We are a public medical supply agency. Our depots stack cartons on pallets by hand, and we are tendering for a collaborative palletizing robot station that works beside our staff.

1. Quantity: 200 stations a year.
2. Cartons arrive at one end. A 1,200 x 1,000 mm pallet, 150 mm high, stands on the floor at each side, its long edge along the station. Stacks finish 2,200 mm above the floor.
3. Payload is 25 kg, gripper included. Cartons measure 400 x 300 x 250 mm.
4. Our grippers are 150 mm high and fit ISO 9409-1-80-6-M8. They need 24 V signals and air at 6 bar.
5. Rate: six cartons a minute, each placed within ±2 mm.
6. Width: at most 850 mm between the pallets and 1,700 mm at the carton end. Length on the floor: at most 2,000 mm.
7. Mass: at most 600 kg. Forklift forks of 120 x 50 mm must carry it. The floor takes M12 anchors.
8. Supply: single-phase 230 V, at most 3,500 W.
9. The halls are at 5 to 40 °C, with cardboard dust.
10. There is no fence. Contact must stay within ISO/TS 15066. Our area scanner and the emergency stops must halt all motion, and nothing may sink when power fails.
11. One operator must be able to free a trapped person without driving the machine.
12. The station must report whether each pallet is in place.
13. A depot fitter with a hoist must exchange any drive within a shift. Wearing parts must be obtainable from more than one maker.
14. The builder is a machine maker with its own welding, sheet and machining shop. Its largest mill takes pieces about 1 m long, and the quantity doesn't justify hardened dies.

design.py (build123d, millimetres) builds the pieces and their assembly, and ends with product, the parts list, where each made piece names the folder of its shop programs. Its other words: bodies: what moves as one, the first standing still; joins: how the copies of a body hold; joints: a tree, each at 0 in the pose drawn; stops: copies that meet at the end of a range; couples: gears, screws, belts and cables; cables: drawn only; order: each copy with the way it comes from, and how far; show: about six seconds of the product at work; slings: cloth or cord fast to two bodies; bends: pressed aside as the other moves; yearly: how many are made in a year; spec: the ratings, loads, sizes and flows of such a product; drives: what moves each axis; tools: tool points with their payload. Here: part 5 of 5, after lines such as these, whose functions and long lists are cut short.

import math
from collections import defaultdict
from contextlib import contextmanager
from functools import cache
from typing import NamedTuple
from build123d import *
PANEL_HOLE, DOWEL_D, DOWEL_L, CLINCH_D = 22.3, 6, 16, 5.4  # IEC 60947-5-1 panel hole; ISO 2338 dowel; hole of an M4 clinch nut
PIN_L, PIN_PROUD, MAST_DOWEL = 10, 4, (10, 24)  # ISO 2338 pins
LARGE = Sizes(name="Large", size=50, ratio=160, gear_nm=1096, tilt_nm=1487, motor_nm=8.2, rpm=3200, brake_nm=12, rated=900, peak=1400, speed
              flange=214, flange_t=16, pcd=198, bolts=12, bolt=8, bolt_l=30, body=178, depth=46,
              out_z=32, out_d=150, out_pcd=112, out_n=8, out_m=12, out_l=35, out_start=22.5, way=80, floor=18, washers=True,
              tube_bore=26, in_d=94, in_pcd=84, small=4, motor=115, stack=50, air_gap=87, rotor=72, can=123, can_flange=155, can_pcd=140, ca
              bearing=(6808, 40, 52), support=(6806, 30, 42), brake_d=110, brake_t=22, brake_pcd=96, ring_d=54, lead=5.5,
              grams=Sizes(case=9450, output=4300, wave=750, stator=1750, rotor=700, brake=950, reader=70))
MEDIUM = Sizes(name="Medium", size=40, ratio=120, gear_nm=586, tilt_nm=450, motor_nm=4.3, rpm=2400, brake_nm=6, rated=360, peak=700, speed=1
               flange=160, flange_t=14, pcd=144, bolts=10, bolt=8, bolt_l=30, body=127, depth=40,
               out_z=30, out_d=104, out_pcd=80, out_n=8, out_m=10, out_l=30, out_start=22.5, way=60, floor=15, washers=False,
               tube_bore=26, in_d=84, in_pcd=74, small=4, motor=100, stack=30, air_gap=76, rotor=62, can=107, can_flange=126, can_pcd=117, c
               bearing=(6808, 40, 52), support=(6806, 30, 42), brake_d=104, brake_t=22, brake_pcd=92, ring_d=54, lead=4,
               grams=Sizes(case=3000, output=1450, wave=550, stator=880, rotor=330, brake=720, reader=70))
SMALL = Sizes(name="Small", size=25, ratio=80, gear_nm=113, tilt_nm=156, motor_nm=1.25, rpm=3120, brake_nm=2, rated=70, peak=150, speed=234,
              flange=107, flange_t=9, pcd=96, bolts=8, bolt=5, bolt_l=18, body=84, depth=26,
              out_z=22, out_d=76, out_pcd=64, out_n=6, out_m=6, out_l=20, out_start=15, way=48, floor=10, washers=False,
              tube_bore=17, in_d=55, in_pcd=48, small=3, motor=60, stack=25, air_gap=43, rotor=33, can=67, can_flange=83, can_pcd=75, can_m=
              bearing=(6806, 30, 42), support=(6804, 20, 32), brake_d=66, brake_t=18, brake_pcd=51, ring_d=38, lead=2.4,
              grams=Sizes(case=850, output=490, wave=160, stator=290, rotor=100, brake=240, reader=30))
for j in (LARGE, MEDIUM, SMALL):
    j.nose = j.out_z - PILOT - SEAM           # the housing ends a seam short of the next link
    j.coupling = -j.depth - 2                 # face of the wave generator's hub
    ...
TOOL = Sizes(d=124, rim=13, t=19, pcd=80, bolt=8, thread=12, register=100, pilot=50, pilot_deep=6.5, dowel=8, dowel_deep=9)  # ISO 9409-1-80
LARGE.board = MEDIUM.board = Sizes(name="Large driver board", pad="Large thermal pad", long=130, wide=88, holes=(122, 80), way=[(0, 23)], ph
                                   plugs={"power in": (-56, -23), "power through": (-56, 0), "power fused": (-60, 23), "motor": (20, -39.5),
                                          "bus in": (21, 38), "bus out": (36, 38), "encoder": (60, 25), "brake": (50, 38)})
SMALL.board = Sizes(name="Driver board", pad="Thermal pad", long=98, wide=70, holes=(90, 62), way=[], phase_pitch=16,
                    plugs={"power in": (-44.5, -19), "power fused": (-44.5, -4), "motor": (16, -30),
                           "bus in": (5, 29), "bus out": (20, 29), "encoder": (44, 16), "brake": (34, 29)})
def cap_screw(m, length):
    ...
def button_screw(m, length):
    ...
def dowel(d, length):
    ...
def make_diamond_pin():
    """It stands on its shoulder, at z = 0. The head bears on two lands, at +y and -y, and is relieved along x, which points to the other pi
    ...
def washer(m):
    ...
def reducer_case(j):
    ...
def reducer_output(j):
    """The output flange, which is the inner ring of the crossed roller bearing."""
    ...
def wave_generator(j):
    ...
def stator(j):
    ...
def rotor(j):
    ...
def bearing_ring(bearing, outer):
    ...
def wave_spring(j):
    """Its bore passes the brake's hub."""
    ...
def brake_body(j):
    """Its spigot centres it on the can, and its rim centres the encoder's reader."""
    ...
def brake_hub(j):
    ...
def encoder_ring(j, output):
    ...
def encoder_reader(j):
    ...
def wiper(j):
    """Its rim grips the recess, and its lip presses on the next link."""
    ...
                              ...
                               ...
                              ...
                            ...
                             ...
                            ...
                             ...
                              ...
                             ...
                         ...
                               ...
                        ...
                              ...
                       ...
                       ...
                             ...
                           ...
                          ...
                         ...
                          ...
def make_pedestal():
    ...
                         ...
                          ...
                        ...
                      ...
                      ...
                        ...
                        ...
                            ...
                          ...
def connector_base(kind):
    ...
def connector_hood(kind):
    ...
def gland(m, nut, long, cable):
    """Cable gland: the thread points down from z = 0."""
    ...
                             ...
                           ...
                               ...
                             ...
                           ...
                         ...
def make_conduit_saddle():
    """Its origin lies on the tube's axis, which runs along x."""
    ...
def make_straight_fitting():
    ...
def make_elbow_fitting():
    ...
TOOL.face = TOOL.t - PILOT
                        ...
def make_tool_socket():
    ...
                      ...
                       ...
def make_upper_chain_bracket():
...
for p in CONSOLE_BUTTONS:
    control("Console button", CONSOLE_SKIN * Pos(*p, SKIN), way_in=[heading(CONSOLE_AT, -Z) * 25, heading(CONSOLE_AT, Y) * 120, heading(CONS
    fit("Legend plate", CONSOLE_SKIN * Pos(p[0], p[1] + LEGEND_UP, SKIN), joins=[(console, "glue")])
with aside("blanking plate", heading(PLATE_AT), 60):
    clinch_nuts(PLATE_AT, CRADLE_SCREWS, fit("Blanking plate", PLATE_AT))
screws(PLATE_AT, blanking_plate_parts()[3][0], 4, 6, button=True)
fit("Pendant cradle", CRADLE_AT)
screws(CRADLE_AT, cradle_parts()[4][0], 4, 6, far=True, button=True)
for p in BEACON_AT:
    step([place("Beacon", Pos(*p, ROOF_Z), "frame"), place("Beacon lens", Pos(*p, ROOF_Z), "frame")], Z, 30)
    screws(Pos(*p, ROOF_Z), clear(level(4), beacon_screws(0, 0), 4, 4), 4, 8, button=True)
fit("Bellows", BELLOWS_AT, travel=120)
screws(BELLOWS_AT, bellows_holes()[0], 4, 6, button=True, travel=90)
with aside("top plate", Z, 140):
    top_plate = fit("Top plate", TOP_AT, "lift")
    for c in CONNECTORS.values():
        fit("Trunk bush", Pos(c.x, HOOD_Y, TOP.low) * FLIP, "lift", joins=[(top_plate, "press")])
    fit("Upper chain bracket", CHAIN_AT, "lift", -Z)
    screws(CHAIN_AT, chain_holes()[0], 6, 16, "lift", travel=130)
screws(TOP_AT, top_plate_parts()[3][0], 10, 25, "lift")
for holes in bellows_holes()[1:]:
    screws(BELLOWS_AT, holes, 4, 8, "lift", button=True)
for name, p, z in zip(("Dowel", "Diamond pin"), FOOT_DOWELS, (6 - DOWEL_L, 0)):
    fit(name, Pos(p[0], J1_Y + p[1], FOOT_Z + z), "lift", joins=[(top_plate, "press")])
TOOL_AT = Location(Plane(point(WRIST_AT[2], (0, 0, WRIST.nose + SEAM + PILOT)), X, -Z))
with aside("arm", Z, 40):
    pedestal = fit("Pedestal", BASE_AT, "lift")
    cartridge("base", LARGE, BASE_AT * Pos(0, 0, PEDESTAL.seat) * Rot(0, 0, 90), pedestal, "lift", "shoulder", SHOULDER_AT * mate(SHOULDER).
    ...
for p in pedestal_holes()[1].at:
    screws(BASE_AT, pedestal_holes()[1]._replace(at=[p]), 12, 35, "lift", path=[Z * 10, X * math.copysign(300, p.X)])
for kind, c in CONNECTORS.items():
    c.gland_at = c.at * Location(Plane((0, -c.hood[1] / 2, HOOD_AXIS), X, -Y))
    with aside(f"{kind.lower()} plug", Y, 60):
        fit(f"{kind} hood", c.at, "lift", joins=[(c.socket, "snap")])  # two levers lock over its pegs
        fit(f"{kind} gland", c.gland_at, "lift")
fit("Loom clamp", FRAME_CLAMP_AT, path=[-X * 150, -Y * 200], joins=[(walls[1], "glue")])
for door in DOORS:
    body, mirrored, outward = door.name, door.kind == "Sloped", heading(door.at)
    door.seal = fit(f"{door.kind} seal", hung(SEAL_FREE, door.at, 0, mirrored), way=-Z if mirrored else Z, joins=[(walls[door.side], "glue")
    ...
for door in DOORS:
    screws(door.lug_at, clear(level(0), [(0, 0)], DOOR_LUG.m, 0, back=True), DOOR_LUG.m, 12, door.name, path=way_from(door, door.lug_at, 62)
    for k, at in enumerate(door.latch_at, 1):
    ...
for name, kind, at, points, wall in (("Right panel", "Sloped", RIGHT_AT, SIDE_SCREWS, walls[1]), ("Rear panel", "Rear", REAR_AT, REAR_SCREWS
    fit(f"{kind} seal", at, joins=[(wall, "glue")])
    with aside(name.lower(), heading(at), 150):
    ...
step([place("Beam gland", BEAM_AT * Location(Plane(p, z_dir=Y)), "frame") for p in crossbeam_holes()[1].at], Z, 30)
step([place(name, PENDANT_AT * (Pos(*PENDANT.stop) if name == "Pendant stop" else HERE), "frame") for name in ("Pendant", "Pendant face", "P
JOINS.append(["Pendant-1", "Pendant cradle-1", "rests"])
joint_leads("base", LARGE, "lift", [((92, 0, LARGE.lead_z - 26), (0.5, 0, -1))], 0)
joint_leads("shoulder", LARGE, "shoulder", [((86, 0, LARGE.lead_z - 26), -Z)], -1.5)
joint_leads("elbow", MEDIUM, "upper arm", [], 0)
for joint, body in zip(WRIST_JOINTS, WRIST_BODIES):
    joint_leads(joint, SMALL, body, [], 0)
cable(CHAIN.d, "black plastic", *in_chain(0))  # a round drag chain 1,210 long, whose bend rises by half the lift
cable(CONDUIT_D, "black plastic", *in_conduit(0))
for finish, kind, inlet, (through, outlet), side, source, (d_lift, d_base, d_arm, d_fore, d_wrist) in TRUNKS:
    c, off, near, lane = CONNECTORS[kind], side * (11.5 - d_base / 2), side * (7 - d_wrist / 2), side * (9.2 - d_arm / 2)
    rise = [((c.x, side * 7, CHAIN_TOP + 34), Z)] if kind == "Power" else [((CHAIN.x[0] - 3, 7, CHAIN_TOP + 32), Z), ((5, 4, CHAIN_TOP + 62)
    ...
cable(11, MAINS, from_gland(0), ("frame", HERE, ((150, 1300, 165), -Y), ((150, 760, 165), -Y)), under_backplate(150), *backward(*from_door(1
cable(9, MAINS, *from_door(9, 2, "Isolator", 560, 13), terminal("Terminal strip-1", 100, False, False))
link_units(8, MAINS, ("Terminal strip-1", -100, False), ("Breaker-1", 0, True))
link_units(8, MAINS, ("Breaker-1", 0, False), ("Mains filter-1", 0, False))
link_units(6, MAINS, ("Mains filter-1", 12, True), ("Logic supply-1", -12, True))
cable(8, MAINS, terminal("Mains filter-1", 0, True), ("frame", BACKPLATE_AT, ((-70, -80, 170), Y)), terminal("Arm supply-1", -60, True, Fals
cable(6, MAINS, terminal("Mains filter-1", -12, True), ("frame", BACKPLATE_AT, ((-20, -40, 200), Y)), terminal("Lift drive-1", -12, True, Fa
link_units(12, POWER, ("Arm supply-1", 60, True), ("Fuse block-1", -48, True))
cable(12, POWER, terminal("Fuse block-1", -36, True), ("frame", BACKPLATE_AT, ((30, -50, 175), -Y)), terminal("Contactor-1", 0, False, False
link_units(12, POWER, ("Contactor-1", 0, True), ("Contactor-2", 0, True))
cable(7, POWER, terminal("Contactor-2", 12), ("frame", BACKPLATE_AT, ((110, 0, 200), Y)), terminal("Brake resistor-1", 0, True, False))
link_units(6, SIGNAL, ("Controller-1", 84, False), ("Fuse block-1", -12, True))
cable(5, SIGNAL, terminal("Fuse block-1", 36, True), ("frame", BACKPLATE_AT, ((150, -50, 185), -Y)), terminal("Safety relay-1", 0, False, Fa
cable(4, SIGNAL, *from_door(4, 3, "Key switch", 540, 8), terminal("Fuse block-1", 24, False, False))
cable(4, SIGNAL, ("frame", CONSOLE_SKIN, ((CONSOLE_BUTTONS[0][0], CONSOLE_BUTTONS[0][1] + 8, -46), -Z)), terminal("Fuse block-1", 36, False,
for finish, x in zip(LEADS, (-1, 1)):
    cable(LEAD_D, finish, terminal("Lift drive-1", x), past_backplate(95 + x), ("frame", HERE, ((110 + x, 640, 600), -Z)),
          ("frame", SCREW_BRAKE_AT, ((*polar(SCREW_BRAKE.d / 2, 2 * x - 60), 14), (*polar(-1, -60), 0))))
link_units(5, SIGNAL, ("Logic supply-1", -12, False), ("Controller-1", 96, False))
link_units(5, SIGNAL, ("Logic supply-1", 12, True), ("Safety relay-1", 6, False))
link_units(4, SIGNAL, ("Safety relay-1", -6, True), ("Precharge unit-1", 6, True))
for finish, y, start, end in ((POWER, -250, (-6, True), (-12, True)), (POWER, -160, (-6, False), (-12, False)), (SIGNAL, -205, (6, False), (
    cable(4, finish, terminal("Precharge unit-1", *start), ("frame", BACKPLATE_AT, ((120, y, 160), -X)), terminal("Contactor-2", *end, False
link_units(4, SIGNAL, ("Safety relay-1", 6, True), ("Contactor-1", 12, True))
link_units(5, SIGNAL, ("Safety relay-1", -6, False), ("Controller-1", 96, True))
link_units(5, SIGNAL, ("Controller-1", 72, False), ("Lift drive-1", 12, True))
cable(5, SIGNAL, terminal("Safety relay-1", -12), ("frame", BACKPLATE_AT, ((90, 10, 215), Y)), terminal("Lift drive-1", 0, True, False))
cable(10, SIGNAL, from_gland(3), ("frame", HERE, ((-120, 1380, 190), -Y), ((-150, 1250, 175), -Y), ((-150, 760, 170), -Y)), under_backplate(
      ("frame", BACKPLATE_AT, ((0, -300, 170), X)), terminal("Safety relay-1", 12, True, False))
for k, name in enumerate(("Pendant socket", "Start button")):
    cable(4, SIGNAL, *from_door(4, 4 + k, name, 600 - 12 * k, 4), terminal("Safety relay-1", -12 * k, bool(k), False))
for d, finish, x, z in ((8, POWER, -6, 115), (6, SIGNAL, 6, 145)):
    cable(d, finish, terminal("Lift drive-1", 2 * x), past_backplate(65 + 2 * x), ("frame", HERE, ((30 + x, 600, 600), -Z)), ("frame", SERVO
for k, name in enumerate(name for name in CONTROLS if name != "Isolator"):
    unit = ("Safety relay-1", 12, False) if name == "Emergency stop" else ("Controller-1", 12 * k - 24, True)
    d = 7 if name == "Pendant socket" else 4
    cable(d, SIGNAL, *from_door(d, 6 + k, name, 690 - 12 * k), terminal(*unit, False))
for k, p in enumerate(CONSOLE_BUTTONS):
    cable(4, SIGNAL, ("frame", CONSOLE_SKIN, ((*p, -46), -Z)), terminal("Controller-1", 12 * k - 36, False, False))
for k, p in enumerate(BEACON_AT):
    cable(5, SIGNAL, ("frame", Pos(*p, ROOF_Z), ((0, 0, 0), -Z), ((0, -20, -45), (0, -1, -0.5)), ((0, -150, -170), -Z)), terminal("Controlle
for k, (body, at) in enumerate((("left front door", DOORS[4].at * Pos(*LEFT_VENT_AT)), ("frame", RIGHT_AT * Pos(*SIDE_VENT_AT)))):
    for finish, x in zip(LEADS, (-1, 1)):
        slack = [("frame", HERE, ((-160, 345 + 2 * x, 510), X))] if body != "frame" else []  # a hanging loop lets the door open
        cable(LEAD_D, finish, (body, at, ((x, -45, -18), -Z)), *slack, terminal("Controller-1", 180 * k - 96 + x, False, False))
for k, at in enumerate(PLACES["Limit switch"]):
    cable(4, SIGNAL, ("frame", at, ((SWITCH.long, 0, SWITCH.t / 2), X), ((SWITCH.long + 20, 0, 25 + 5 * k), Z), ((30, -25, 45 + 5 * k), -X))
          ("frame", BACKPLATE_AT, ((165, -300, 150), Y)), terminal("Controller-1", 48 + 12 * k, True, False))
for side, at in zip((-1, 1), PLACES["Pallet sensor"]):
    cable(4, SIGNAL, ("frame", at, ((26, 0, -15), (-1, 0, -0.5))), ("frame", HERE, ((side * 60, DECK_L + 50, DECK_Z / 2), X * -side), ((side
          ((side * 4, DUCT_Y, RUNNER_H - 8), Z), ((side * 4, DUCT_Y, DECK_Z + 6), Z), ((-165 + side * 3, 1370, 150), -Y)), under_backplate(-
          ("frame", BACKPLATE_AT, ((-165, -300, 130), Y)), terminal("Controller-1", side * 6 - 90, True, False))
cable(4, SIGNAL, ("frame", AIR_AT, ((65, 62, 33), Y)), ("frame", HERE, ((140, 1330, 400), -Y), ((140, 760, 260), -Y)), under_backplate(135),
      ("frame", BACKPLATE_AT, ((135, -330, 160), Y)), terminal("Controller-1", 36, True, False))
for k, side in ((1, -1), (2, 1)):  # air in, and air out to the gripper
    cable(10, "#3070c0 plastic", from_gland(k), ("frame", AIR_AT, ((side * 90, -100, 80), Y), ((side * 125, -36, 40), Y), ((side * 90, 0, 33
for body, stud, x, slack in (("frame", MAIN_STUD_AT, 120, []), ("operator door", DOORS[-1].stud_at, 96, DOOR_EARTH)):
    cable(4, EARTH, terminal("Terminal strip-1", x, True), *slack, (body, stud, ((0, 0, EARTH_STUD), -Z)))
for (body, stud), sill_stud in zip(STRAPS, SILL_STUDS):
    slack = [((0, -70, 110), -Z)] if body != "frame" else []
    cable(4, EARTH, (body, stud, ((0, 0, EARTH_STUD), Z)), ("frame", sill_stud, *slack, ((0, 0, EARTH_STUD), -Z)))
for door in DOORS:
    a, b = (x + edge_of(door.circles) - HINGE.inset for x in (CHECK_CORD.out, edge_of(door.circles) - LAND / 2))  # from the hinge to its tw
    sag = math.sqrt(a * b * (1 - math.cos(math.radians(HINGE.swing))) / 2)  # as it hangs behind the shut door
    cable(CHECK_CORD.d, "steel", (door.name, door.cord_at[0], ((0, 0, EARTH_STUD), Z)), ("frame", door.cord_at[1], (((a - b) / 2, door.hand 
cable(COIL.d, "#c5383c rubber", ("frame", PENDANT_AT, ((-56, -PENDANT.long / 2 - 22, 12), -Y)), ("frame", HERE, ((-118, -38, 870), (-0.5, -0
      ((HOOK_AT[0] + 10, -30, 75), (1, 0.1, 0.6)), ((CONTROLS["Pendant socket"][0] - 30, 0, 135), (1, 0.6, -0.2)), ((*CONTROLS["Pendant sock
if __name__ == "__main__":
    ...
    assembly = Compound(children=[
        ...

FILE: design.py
        PLACES["Console rim"][0] * make_console_rim(),  # Console rim-1
        PLACES["Console panel"][0] * make_console_panel(),  # Console panel-1
        PLACES["Backplate"][0] * make_backplate(),  # Backplate-1
        PLACES["Arm supply"][0] * device("Arm supply"),  # Arm supply-1
        PLACES["Lift drive"][0] * device("Lift drive"),  # Lift drive-1
        PLACES["Brake resistor"][0] * device("Brake resistor"),  # Brake resistor-1
        PLACES["Controller"][0] * device("Controller"),  # Controller-1
        PLACES["Logic supply"][0] * device("Logic supply"),  # Logic supply-1
        PLACES["Breaker"][0] * device("Breaker"),  # Breaker-1
        PLACES["Mains filter"][0] * device("Mains filter"),  # Mains filter-1
        *[at * piece for piece in [device("Contactor")] for at in PLACES["Contactor"]],  # Contactor
        PLACES["Safety relay"][0] * device("Safety relay"),  # Safety relay-1
        PLACES["Fuse block"][0] * device("Fuse block"),  # Fuse block-1
        PLACES["Terminal strip"][0] * device("Terminal strip"),  # Terminal strip-1
        PLACES["Precharge unit"][0] * device("Precharge unit"),  # Precharge unit-1
        *[at * piece for piece in [make_steel_button()] for at in PLACES["Console button"]],  # Console button
        *[at * piece for piece in [make_contact_block()] for at in PLACES["Contact block"]],  # Contact block
        *[at * piece for piece in [make_legend_plate()] for at in PLACES["Legend plate"]],  # Legend plate
        *[at * piece for piece in [make_loom_clamp()] for at in PLACES["Loom clamp"]],  # Loom clamp
        PLACES["Blanking plate"][0] * make_blanking_plate(),  # Blanking plate-1
        PLACES["Pendant cradle"][0] * make_pendant_cradle(),  # Pendant cradle-1
        *[at * piece for piece in [make_beacon()] for at in PLACES["Beacon"]],  # Beacon
        *[at * piece for piece in [make_beacon_lens()] for at in PLACES["Beacon lens"]],  # Beacon lens
        PLACES["Bellows"][0] * make_bellows(),  # Bellows-1
        PLACES["Top plate"][0] * make_top_plate(),  # Top plate-1
        *[at * piece for piece in [make_trunk_bush()] for at in PLACES["Trunk bush"]],  # Trunk bush
        PLACES["Upper chain bracket"][0] * make_upper_chain_bracket(),  # Upper chain bracket-1
        *[at * piece for piece in [dowel(DOWEL_D, DOWEL_L)] for at in PLACES["Dowel"]],  # Dowel
        *[at * piece for piece in [make_diamond_pin()] for at in PLACES["Diamond pin"]],  # Diamond pin
        PLACES["Pedestal"][0] * make_pedestal(),  # Pedestal-1
        *[at * piece for piece in [reducer_case(LARGE)] for at in PLACES["Large reducer case"]],  # Large reducer case
        *[at * piece for piece in [reducer_output(LARGE)] for at in PLACES["Large reducer output"]],  # Large reducer output
        *[at * piece for piece in [wave_generator(LARGE)] for at in PLACES["Large wave generator"]],  # Large wave generator
        *[at * piece for piece in [make_large_rotor_shaft()] for at in PLACES["Large rotor shaft"]],  # Large rotor shaft
        *[at * piece for piece in [rotor(LARGE)] for at in PLACES["Large rotor"]],  # Large rotor
        *[at * piece for piece in [bearing_ring(LARGE.bearing, False)] for at in PLACES["Large bearing inner ring"]],  # Large bearing inner ring
        *[at * piece for piece in [bearing_ring(LARGE.bearing, True)] for at in PLACES["Large bearing outer ring"]],  # Large bearing outer ring
        *[at * piece for piece in [make_large_motor_can()] for at in PLACES["Large motor can"]],  # Large motor can
        *[at * piece for piece in [stator(LARGE)] for at in PLACES["Large stator"]],  # Large stator
        *[at * piece for piece in [brake_body(LARGE)] for at in PLACES["Large brake"]],  # Large brake
        *[at * piece for piece in [brake_hub(LARGE)] for at in PLACES["Large brake hub"]],  # Large brake hub
        *[at * piece for piece in [encoder_ring(LARGE, False)] for at in PLACES["Large motor encoder ring"]],  # Large motor encoder ring
        *[at * piece for piece in [make_large_cable_tube()] for at in PLACES["Large cable tube"]],  # Large cable tube
        *[at * piece for piece in [encoder_ring(LARGE, True)] for at in PLACES["Large output encoder ring"]],  # Large output encoder ring
        *[at * piece for piece in [encoder_reader(LARGE)] for at in PLACES["Large encoder reader"]],  # Large encoder reader
        *[at * piece for piece in [wiper(LARGE)] for at in PLACES["Large wiper"]],  # Large wiper
        *[at * piece for piece in [wave_spring(LARGE)] for at in PLACES["Large wave spring"]],  # Large wave spring
        *[at * piece for piece in [bearing_ring(LARGE.support, False)] for at in PLACES["Large tube bearing inner ring"]],  # Large tube bearing inner ring
        *[at * piece for piece in [bearing_ring(LARGE.support, True)] for at in PLACES["Large tube bearing outer ring"]],  # Large tube bearing outer ring
        PLACES["Connector plate"][0] * make_connector_plate(),  # Connector plate-1
        *[at * piece for piece in [make_thermal_pad()] for at in PLACES["Thermal pad"]],  # Thermal pad
        *[at * piece for piece in [make_driver_board()] for at in PLACES["Driver board"]],  # Driver board
        *[at * piece for piece in [make_large_thermal_pad()] for at in PLACES["Large thermal pad"]],  # Large thermal pad
        *[at * piece for piece in [make_large_driver_board()] for at in PLACES["Large driver board"]],  # Large driver board
        PLACES["Power socket"][0] * connector_base("Power"),  # Power socket-1
        PLACES["Signal socket"][0] * connector_base("Signal"),  # Signal socket-1
        PLACES["Service cover"][0] * make_service_cover(),  # Service cover-1
        PLACES["Shoulder housing"][0] * make_shoulder_housing(),  # Shoulder housing-1
        *[at * piece for piece in [washer(12)] for at in PLACES["Output washer"]],  # Output washer
        *[at * piece for piece in [make_inner_plug()] for at in PLACES["Inner plug"]],  # Inner plug
        *[at * piece for piece in [make_outer_plug()] for at in PLACES["Outer plug"]],  # Outer plug
        PLACES["Shoulder cap"][0] * make_shoulder_cap(),  # Shoulder cap-1
        PLACES["Elbow fitting"][0] * make_elbow_fitting(),  # Elbow fitting-1
        PLACES["Upper arm drum"][0] * make_upper_arm_drum(),  # Upper arm drum-1
        PLACES["Upper arm cap"][0] * make_upper_arm_cap(),  # Upper arm cap-1
        PLACES["Upper arm tube"][0] * make_upper_arm_tube(),  # Upper arm tube-1
        PLACES["Upper arm flange"][0] * make_upper_arm_flange(),  # Upper arm flange-1
        PLACES["Upper arm end ring"][0] * make_upper_arm_end_ring(),  # Upper arm end ring-1
        *[at * piece for piece in [dowel(DOWEL_D, PIN_L)] for at in PLACES["Link pin"]],  # Link pin
        PLACES["Conduit saddle"][0] * make_conduit_saddle(),  # Conduit saddle-1
        PLACES["Straight fitting"][0] * make_straight_fitting(),  # Straight fitting-1
        PLACES["Elbow housing"][0] * make_elbow_housing(),  # Elbow housing-1
        PLACES["Medium reducer case"][0] * reducer_case(MEDIUM),  # Medium reducer case-1
        PLACES["Medium reducer output"][0] * reducer_output(MEDIUM),  # Medium reducer output-1
        PLACES["Medium wave generator"][0] * wave_generator(MEDIUM),  # Medium wave generator-1
        PLACES["Medium rotor shaft"][0] * make_medium_rotor_shaft(),  # Medium rotor shaft-1
        PLACES["Medium rotor"][0] * rotor(MEDIUM),  # Medium rotor-1
        PLACES["Medium bearing inner ring"][0] * bearing_ring(MEDIUM.bearing, False),  # Medium bearing inner ring-1
        PLACES["Medium bearing outer ring"][0] * bearing_ring(MEDIUM.bearing, True),  # Medium bearing outer ring-1
        PLACES["Medium motor can"][0] * make_medium_motor_can(),  # Medium motor can-1
        PLACES["Medium stator"][0] * stator(MEDIUM),  # Medium stator-1
        PLACES["Medium brake"][0] * brake_body(MEDIUM),  # Medium brake-1
        PLACES["Medium brake hub"][0] * brake_hub(MEDIUM),  # Medium brake hub-1
        PLACES["Medium motor encoder ring"][0] * encoder_ring(MEDIUM, False),  # Medium motor encoder ring-1
        PLACES["Medium cable tube"][0] * make_medium_cable_tube(),  # Medium cable tube-1
        PLACES["Medium output encoder ring"][0] * encoder_ring(MEDIUM, True),  # Medium output encoder ring-1
        PLACES["Medium encoder reader"][0] * encoder_reader(MEDIUM),  # Medium encoder reader-1
        PLACES["Medium wiper"][0] * wiper(MEDIUM),  # Medium wiper-1
        PLACES["Medium wave spring"][0] * wave_spring(MEDIUM),  # Medium wave spring-1
        PLACES["Medium tube bearing inner ring"][0] * bearing_ring(MEDIUM.support, False),  # Medium tube bearing inner ring-1
        PLACES["Medium tube bearing outer ring"][0] * bearing_ring(MEDIUM.support, True),  # Medium tube bearing outer ring-1
        PLACES["Elbow cover"][0] * make_elbow_cover(),  # Elbow cover-1
        PLACES["Elbow cap"][0] * make_elbow_cap(),  # Elbow cap-1
        PLACES["Forearm drum"][0] * make_forearm_drum(),  # Forearm drum-1
        PLACES["Forearm cap"][0] * make_forearm_cap(),  # Forearm cap-1
        PLACES["Forearm tube"][0] * make_forearm_tube(),  # Forearm tube-1
        PLACES["Forearm flange"][0] * make_forearm_flange(),  # Forearm flange-1
        PLACES["Forearm end ring"][0] * make_forearm_end_ring(),  # Forearm end ring-1
        *[at * piece for piece in [make_wrist_housing()] for at in PLACES["Wrist housing"]],  # Wrist housing
        *[at * piece for piece in [reducer_case(SMALL)] for at in PLACES["Small reducer case"]],  # Small reducer case
        *[at * piece for piece in [reducer_output(SMALL)] for at in PLACES["Small reducer output"]],  # Small reducer output
        *[at * piece for piece in [wave_generator(SMALL)] for at in PLACES["Small wave generator"]],  # Small wave generator
        *[at * piece for piece in [make_small_rotor_shaft()] for at in PLACES["Small rotor shaft"]],  # Small rotor shaft
        *[at * piece for piece in [rotor(SMALL)] for at in PLACES["Small rotor"]],  # Small rotor
        *[at * piece for piece in [bearing_ring(SMALL.bearing, False)] for at in PLACES["Small bearing inner ring"]],  # Small bearing inner ring
        *[at * piece for piece in [bearing_ring(SMALL.bearing, True)] for at in PLACES["Small bearing outer ring"]],  # Small bearing outer ring
        *[at * piece for piece in [make_small_motor_can()] for at in PLACES["Small motor can"]],  # Small motor can
        *[at * piece for piece in [stator(SMALL)] for at in PLACES["Small stator"]],  # Small stator
        *[at * piece for piece in [brake_body(SMALL)] for at in PLACES["Small brake"]],  # Small brake
        *[at * piece for piece in [brake_hub(SMALL)] for at in PLACES["Small brake hub"]],  # Small brake hub
        *[at * piece for piece in [encoder_ring(SMALL, False)] for at in PLACES["Small motor encoder ring"]],  # Small motor encoder ring
        *[at * piece for piece in [make_small_cable_tube()] for at in PLACES["Small cable tube"]],  # Small cable tube
        *[at * piece for piece in [encoder_ring(SMALL, True)] for at in PLACES["Small output encoder ring"]],  # Small output encoder ring
        *[at * piece for piece in [encoder_reader(SMALL)] for at in PLACES["Small encoder reader"]],  # Small encoder reader
        *[at * piece for piece in [wiper(SMALL)] for at in PLACES["Small wiper"]],  # Small wiper
        *[at * piece for piece in [wave_spring(SMALL)] for at in PLACES["Small wave spring"]],  # Small wave spring
        *[at * piece for piece in [bearing_ring(SMALL.support, False)] for at in PLACES["Small tube bearing inner ring"]],  # Small tube bearing inner ring
        *[at * piece for piece in [bearing_ring(SMALL.support, True)] for at in PLACES["Small tube bearing outer ring"]],  # Small tube bearing outer ring
        *[at * piece for piece in [make_wrist_cover()] for at in PLACES["Wrist cover"]],  # Wrist cover
        *[at * piece for piece in [make_wrist_cap()] for at in PLACES["Wrist cap"]],  # Wrist cap
        PLACES["Tool flange"][0] * make_tool_flange(),  # Tool flange-1
        PLACES["Tool socket"][0] * make_tool_socket(),  # Tool socket-1
        PLACES["Power hood"][0] * connector_hood("Power"),  # Power hood-1
        PLACES["Power gland"][0] * gland(20, 25, 26, 14),  # Power gland-1
        PLACES["Signal hood"][0] * connector_hood("Signal"),  # Signal hood-1
        PLACES["Signal gland"][0] * gland(20, 24, 30, 8),  # Signal gland-1
        *[at * piece for piece in [make_side_seal()] for at in PLACES["Side seal"]],  # Side seal
        *[at * piece for piece in [make_side_door()] for at in PLACES["Side door"]],  # Side door
        *[at * piece for piece in [make_side_rim()] for at in PLACES["Side rim"]],  # Side rim
        *[at * piece for piece in [hinge_leaf(True, -1)] for at in PLACES["Left hinge socket"]],  # Left hinge socket
        *[at * piece for piece in [make_latch_body()] for at in PLACES["Latch body"]],  # Latch body
        *[at * piece for piece in [make_latch_spindle()] for at in PLACES["Latch spindle"]],  # Latch spindle
        *[at * piece for piece in [make_door_pull()] for at in PLACES["Door pull"]],  # Door pull
        *[at * piece for piece in [hinge_leaf(True, 1)] for at in PLACES["Right hinge socket"]],  # Right hinge socket
        *[at * piece for piece in [make_sloped_seal()] for at in PLACES["Sloped seal"]],  # Sloped seal
        PLACES["Left door"][0] * make_left_door(),  # Left door-1
        *[at * piece for piece in [make_sloped_rim()] for at in PLACES["Sloped rim"]],  # Sloped rim
        *[at * piece for piece in [make_vent_grille()] for at in PLACES["Vent grille"]],  # Vent grille
        *[at * piece for piece in [make_fan()] for at in PLACES["Fan"]],  # Fan
        PLACES["Front seal"][0] * make_front_seal(),  # Front seal-1
        PLACES["Front door"][0] * make_front_door(),  # Front door-1
        PLACES["Front rim"][0] * make_front_rim(),  # Front rim-1
        PLACES["Stop label"][0] * make_stop_label(),  # Stop label-1
        PLACES["Power lamp"][0] * make_push_button(),  # Power lamp-1
        PLACES["Start button"][0] * make_push_button(),  # Start button-1
        PLACES["Stop button"][0] * make_push_button(),  # Stop button-1
        PLACES["Emergency stop"][0] * make_emergency_stop(),  # Emergency stop-1
        PLACES["Isolator"][0] * make_isolator(),  # Isolator-1
        PLACES["Isolator knob"][0] * make_isolator_knob(),  # Isolator knob-1
        PLACES["Isolator body"][0] * make_isolator_body(),  # Isolator body-1
        PLACES["Pendant socket"][0] * make_pendant_socket(),  # Pendant socket-1
        PLACES["Socket backshell"][0] * make_socket_backshell(),  # Socket backshell-1
        PLACES["Key switch"][0] * make_key_switch(),  # Key switch-1
        PLACES["Pendant plug"][0] * make_pendant_plug(),  # Pendant plug-1
        PLACES["Cable hook"][0] * make_cable_hook(),  # Cable hook-1
        *[at * piece for piece in [make_latch_cam()] for at in PLACES["Latch cam"]],  # Latch cam
        PLACES["Right panel"][0] * make_right_panel(),  # Right panel-1
        *[at * piece for piece in [make_cup_washer()] for at in PLACES["Cup washer"]],  # Cup washer
        PLACES["Rear seal"][0] * make_rear_seal(),  # Rear seal-1
        PLACES["Rear panel"][0] * make_rear_panel(),  # Rear panel-1
        PLACES["Rear rim"][0] * make_rear_rim(),  # Rear rim-1
        *[at * piece for piece in [gland(20, 28, 24, 12)] for at in PLACES["Panel gland"]],  # Panel gland
        *[at * piece for piece in [make_gland_nut()] for at in PLACES["Gland nut"]],  # Gland nut
        PLACES["Air unit"][0] * make_air_unit(),  # Air unit-1
        *[at * piece for piece in [gland(12, 17, 15, 5)] for at in PLACES["Beam gland"]],  # Beam gland
        PLACES["Pendant"][0] * make_pendant(),  # Pendant-1
        PLACES["Pendant face"][0] * make_pendant_face(),  # Pendant face-1
        PLACES["Pendant screen"][0] * make_pendant_screen(),  # Pendant screen-1
        PLACES["Pendant stop"][0] * make_pendant_stop(),  # Pendant stop-1
        *[at * piece for piece in [button_screw(3, 6)] for at in PLACES["Button screw M3x6"]],  # Button screw M3x6
        *[at * piece for piece in [button_screw(3, 8)] for at in PLACES["Button screw M3x8"]],  # Button screw M3x8
        *[at * piece for piece in [button_screw(4, 6)] for at in PLACES["Button screw M4x6"]],  # Button screw M4x6
        *[at * piece for piece in [button_screw(4, 8)] for at in PLACES["Button screw M4x8"]],  # Button screw M4x8
        *[at * piece for piece in [button_screw(4, 14)] for at in PLACES["Button screw M4x14"]],  # Button screw M4x14

        *[at * piece for piece in [button_screw(5, 8)] for at in PLACES["Button screw M5x8"]],  # Button screw M5x8
        *[at * piece for piece in [button_screw(5, 10)] for at in PLACES["Button screw M5x10"]],  # Button screw M5x10
        *[at * piece for piece in [button_screw(5, 20)] for at in PLACES["Button screw M5x20"]],  # Button screw M5x20
        PLACES["Button screw M6x10"][0] * button_screw(6, 10),  # Button screw M6x10-1
        *[at * piece for piece in [button_screw(8, 16)] for at in PLACES["Button screw M8x16"]],  # Button screw M8x16
        *[at * piece for piece in [cap_screw(3, 6)] for at in PLACES["Cap screw M3x6"]],  # Cap screw M3x6
        *[at * piece for piece in [cap_screw(3, 8)] for at in PLACES["Cap screw M3x8"]],  # Cap screw M3x8
        *[at * piece for piece in [cap_screw(3, 12)] for at in PLACES["Cap screw M3x12"]],  # Cap screw M3x12
        *[at * piece for piece in [cap_screw(3, 20)] for at in PLACES["Cap screw M3x20"]],  # Cap screw M3x20
        *[at * piece for piece in [cap_screw(4, 10)] for at in PLACES["Cap screw M4x10"]],  # Cap screw M4x10
        *[at * piece for piece in [cap_screw(4, 12)] for at in PLACES["Cap screw M4x12"]],  # Cap screw M4x12
        *[at * piece for piece in [cap_screw(4, 16)] for at in PLACES["Cap screw M4x16"]],  # Cap screw M4x16
        *[at * piece for piece in [cap_screw(4, 20)] for at in PLACES["Cap screw M4x20"]],  # Cap screw M4x20
        *[at * piece for piece in [cap_screw(4, 35)] for at in PLACES["Cap screw M4x35"]],  # Cap screw M4x35
        *[at * piece for piece in [cap_screw(5, 16)] for at in PLACES["Cap screw M5x16"]],  # Cap screw M5x16
        *[at * piece for piece in [cap_screw(5, 18)] for at in PLACES["Cap screw M5x18"]],  # Cap screw M5x18
        *[at * piece for piece in [cap_screw(5, 60)] for at in PLACES["Cap screw M5x60"]],  # Cap screw M5x60
        *[at * piece for piece in [cap_screw(6, 12)] for at in PLACES["Cap screw M6x12"]],  # Cap screw M6x12
        *[at * piece for piece in [cap_screw(6, 16)] for at in PLACES["Cap screw M6x16"]],  # Cap screw M6x16
        *[at * piece for piece in [cap_screw(6, 20)] for at in PLACES["Cap screw M6x20"]],  # Cap screw M6x20
        *[at * piece for piece in [cap_screw(6, 25)] for at in PLACES["Cap screw M6x25"]],  # Cap screw M6x25
        *[at * piece for piece in [cap_screw(6, 40)] for at in PLACES["Cap screw M6x40"]],  # Cap screw M6x40
        *[at * piece for piece in [cap_screw(8, 10)] for at in PLACES["Cap screw M8x10"]],  # Cap screw M8x10
        *[at * piece for piece in [cap_screw(8, 12)] for at in PLACES["Cap screw M8x12"]],  # Cap screw M8x12
        *[at * piece for piece in [cap_screw(8, 16)] for at in PLACES["Cap screw M8x16"]],  # Cap screw M8x16
        *[at * piece for piece in [cap_screw(8, 25)] for at in PLACES["Cap screw M8x25"]],  # Cap screw M8x25
        *[at * piece for piece in [cap_screw(8, 30)] for at in PLACES["Cap screw M8x30"]],  # Cap screw M8x30
        *[at * piece for piece in [cap_screw(8, 55)] for at in PLACES["Cap screw M8x55"]],  # Cap screw M8x55
        *[at * piece for piece in [cap_screw(8, 70)] for at in PLACES["Cap screw M8x70"]],  # Cap screw M8x70
        *[at * piece for piece in [cap_screw(10, 25)] for at in PLACES["Cap screw M10x25"]],  # Cap screw M10x25
        *[at * piece for piece in [cap_screw(10, 30)] for at in PLACES["Cap screw M10x30"]],  # Cap screw M10x30
        *[at * piece for piece in [cap_screw(10, 50)] for at in PLACES["Cap screw M10x50"]],  # Cap screw M10x50
        *[at * piece for piece in [cap_screw(12, 35)] for at in PLACES["Cap screw M12x35"]],  # Cap screw M12x35
    ])

product = {
    "name": "Collaborative palletizing station, 25 kg",
    "yearly": 200,
    "pieces": PIECES,
    "bodies": BODIES,
    "joins": JOINS,
    "joints": JOINTS,
    "stops": STOPS,
    "bends": BENDS,
    "couples": COUPLES,
    "drives": DRIVES,
    "tools": [{"on": "Tool flange-1", "at": listed(point(TOOL_AT, (0, 0, TOOL.face))), "payload_kg": 25}],
    "slings": [["Bellows-1", "frame", "lift"]],  # it unfolds and never comes taut
    "cables": CABLES,
    "order": STEPS[0],
    "show": [{"move": {"shoulder": 8, "elbow": -22, "wrist pitch": -30}, "seconds": 0.7},
             {"move": {"base": 100, "shoulder": 0, "elbow": 0, "wrist pitch": 0, "flange": 100, "wrist yaw": 12}, "seconds": 1.1},
             {"move": {"shoulder": 66, "elbow": 48, "wrist pitch": -18, "flange": 190, "wrist yaw": 0}, "seconds": 1.1},
             {"move": {"shoulder": -22, "elbow": 10, "wrist pitch": 32, "lift": 340}, "seconds": 1.7},
             {"move": {"base": 0, "lift": 0, "shoulder": 0, "elbow": 0, "wrist pitch": 0, "flange": 0}, "seconds": 1.7}],
    "spec": {"grams": 500000, "volts": 230, "watts": 3500, "mates": [["Tool flange-1", "PCD 80"]]},
}
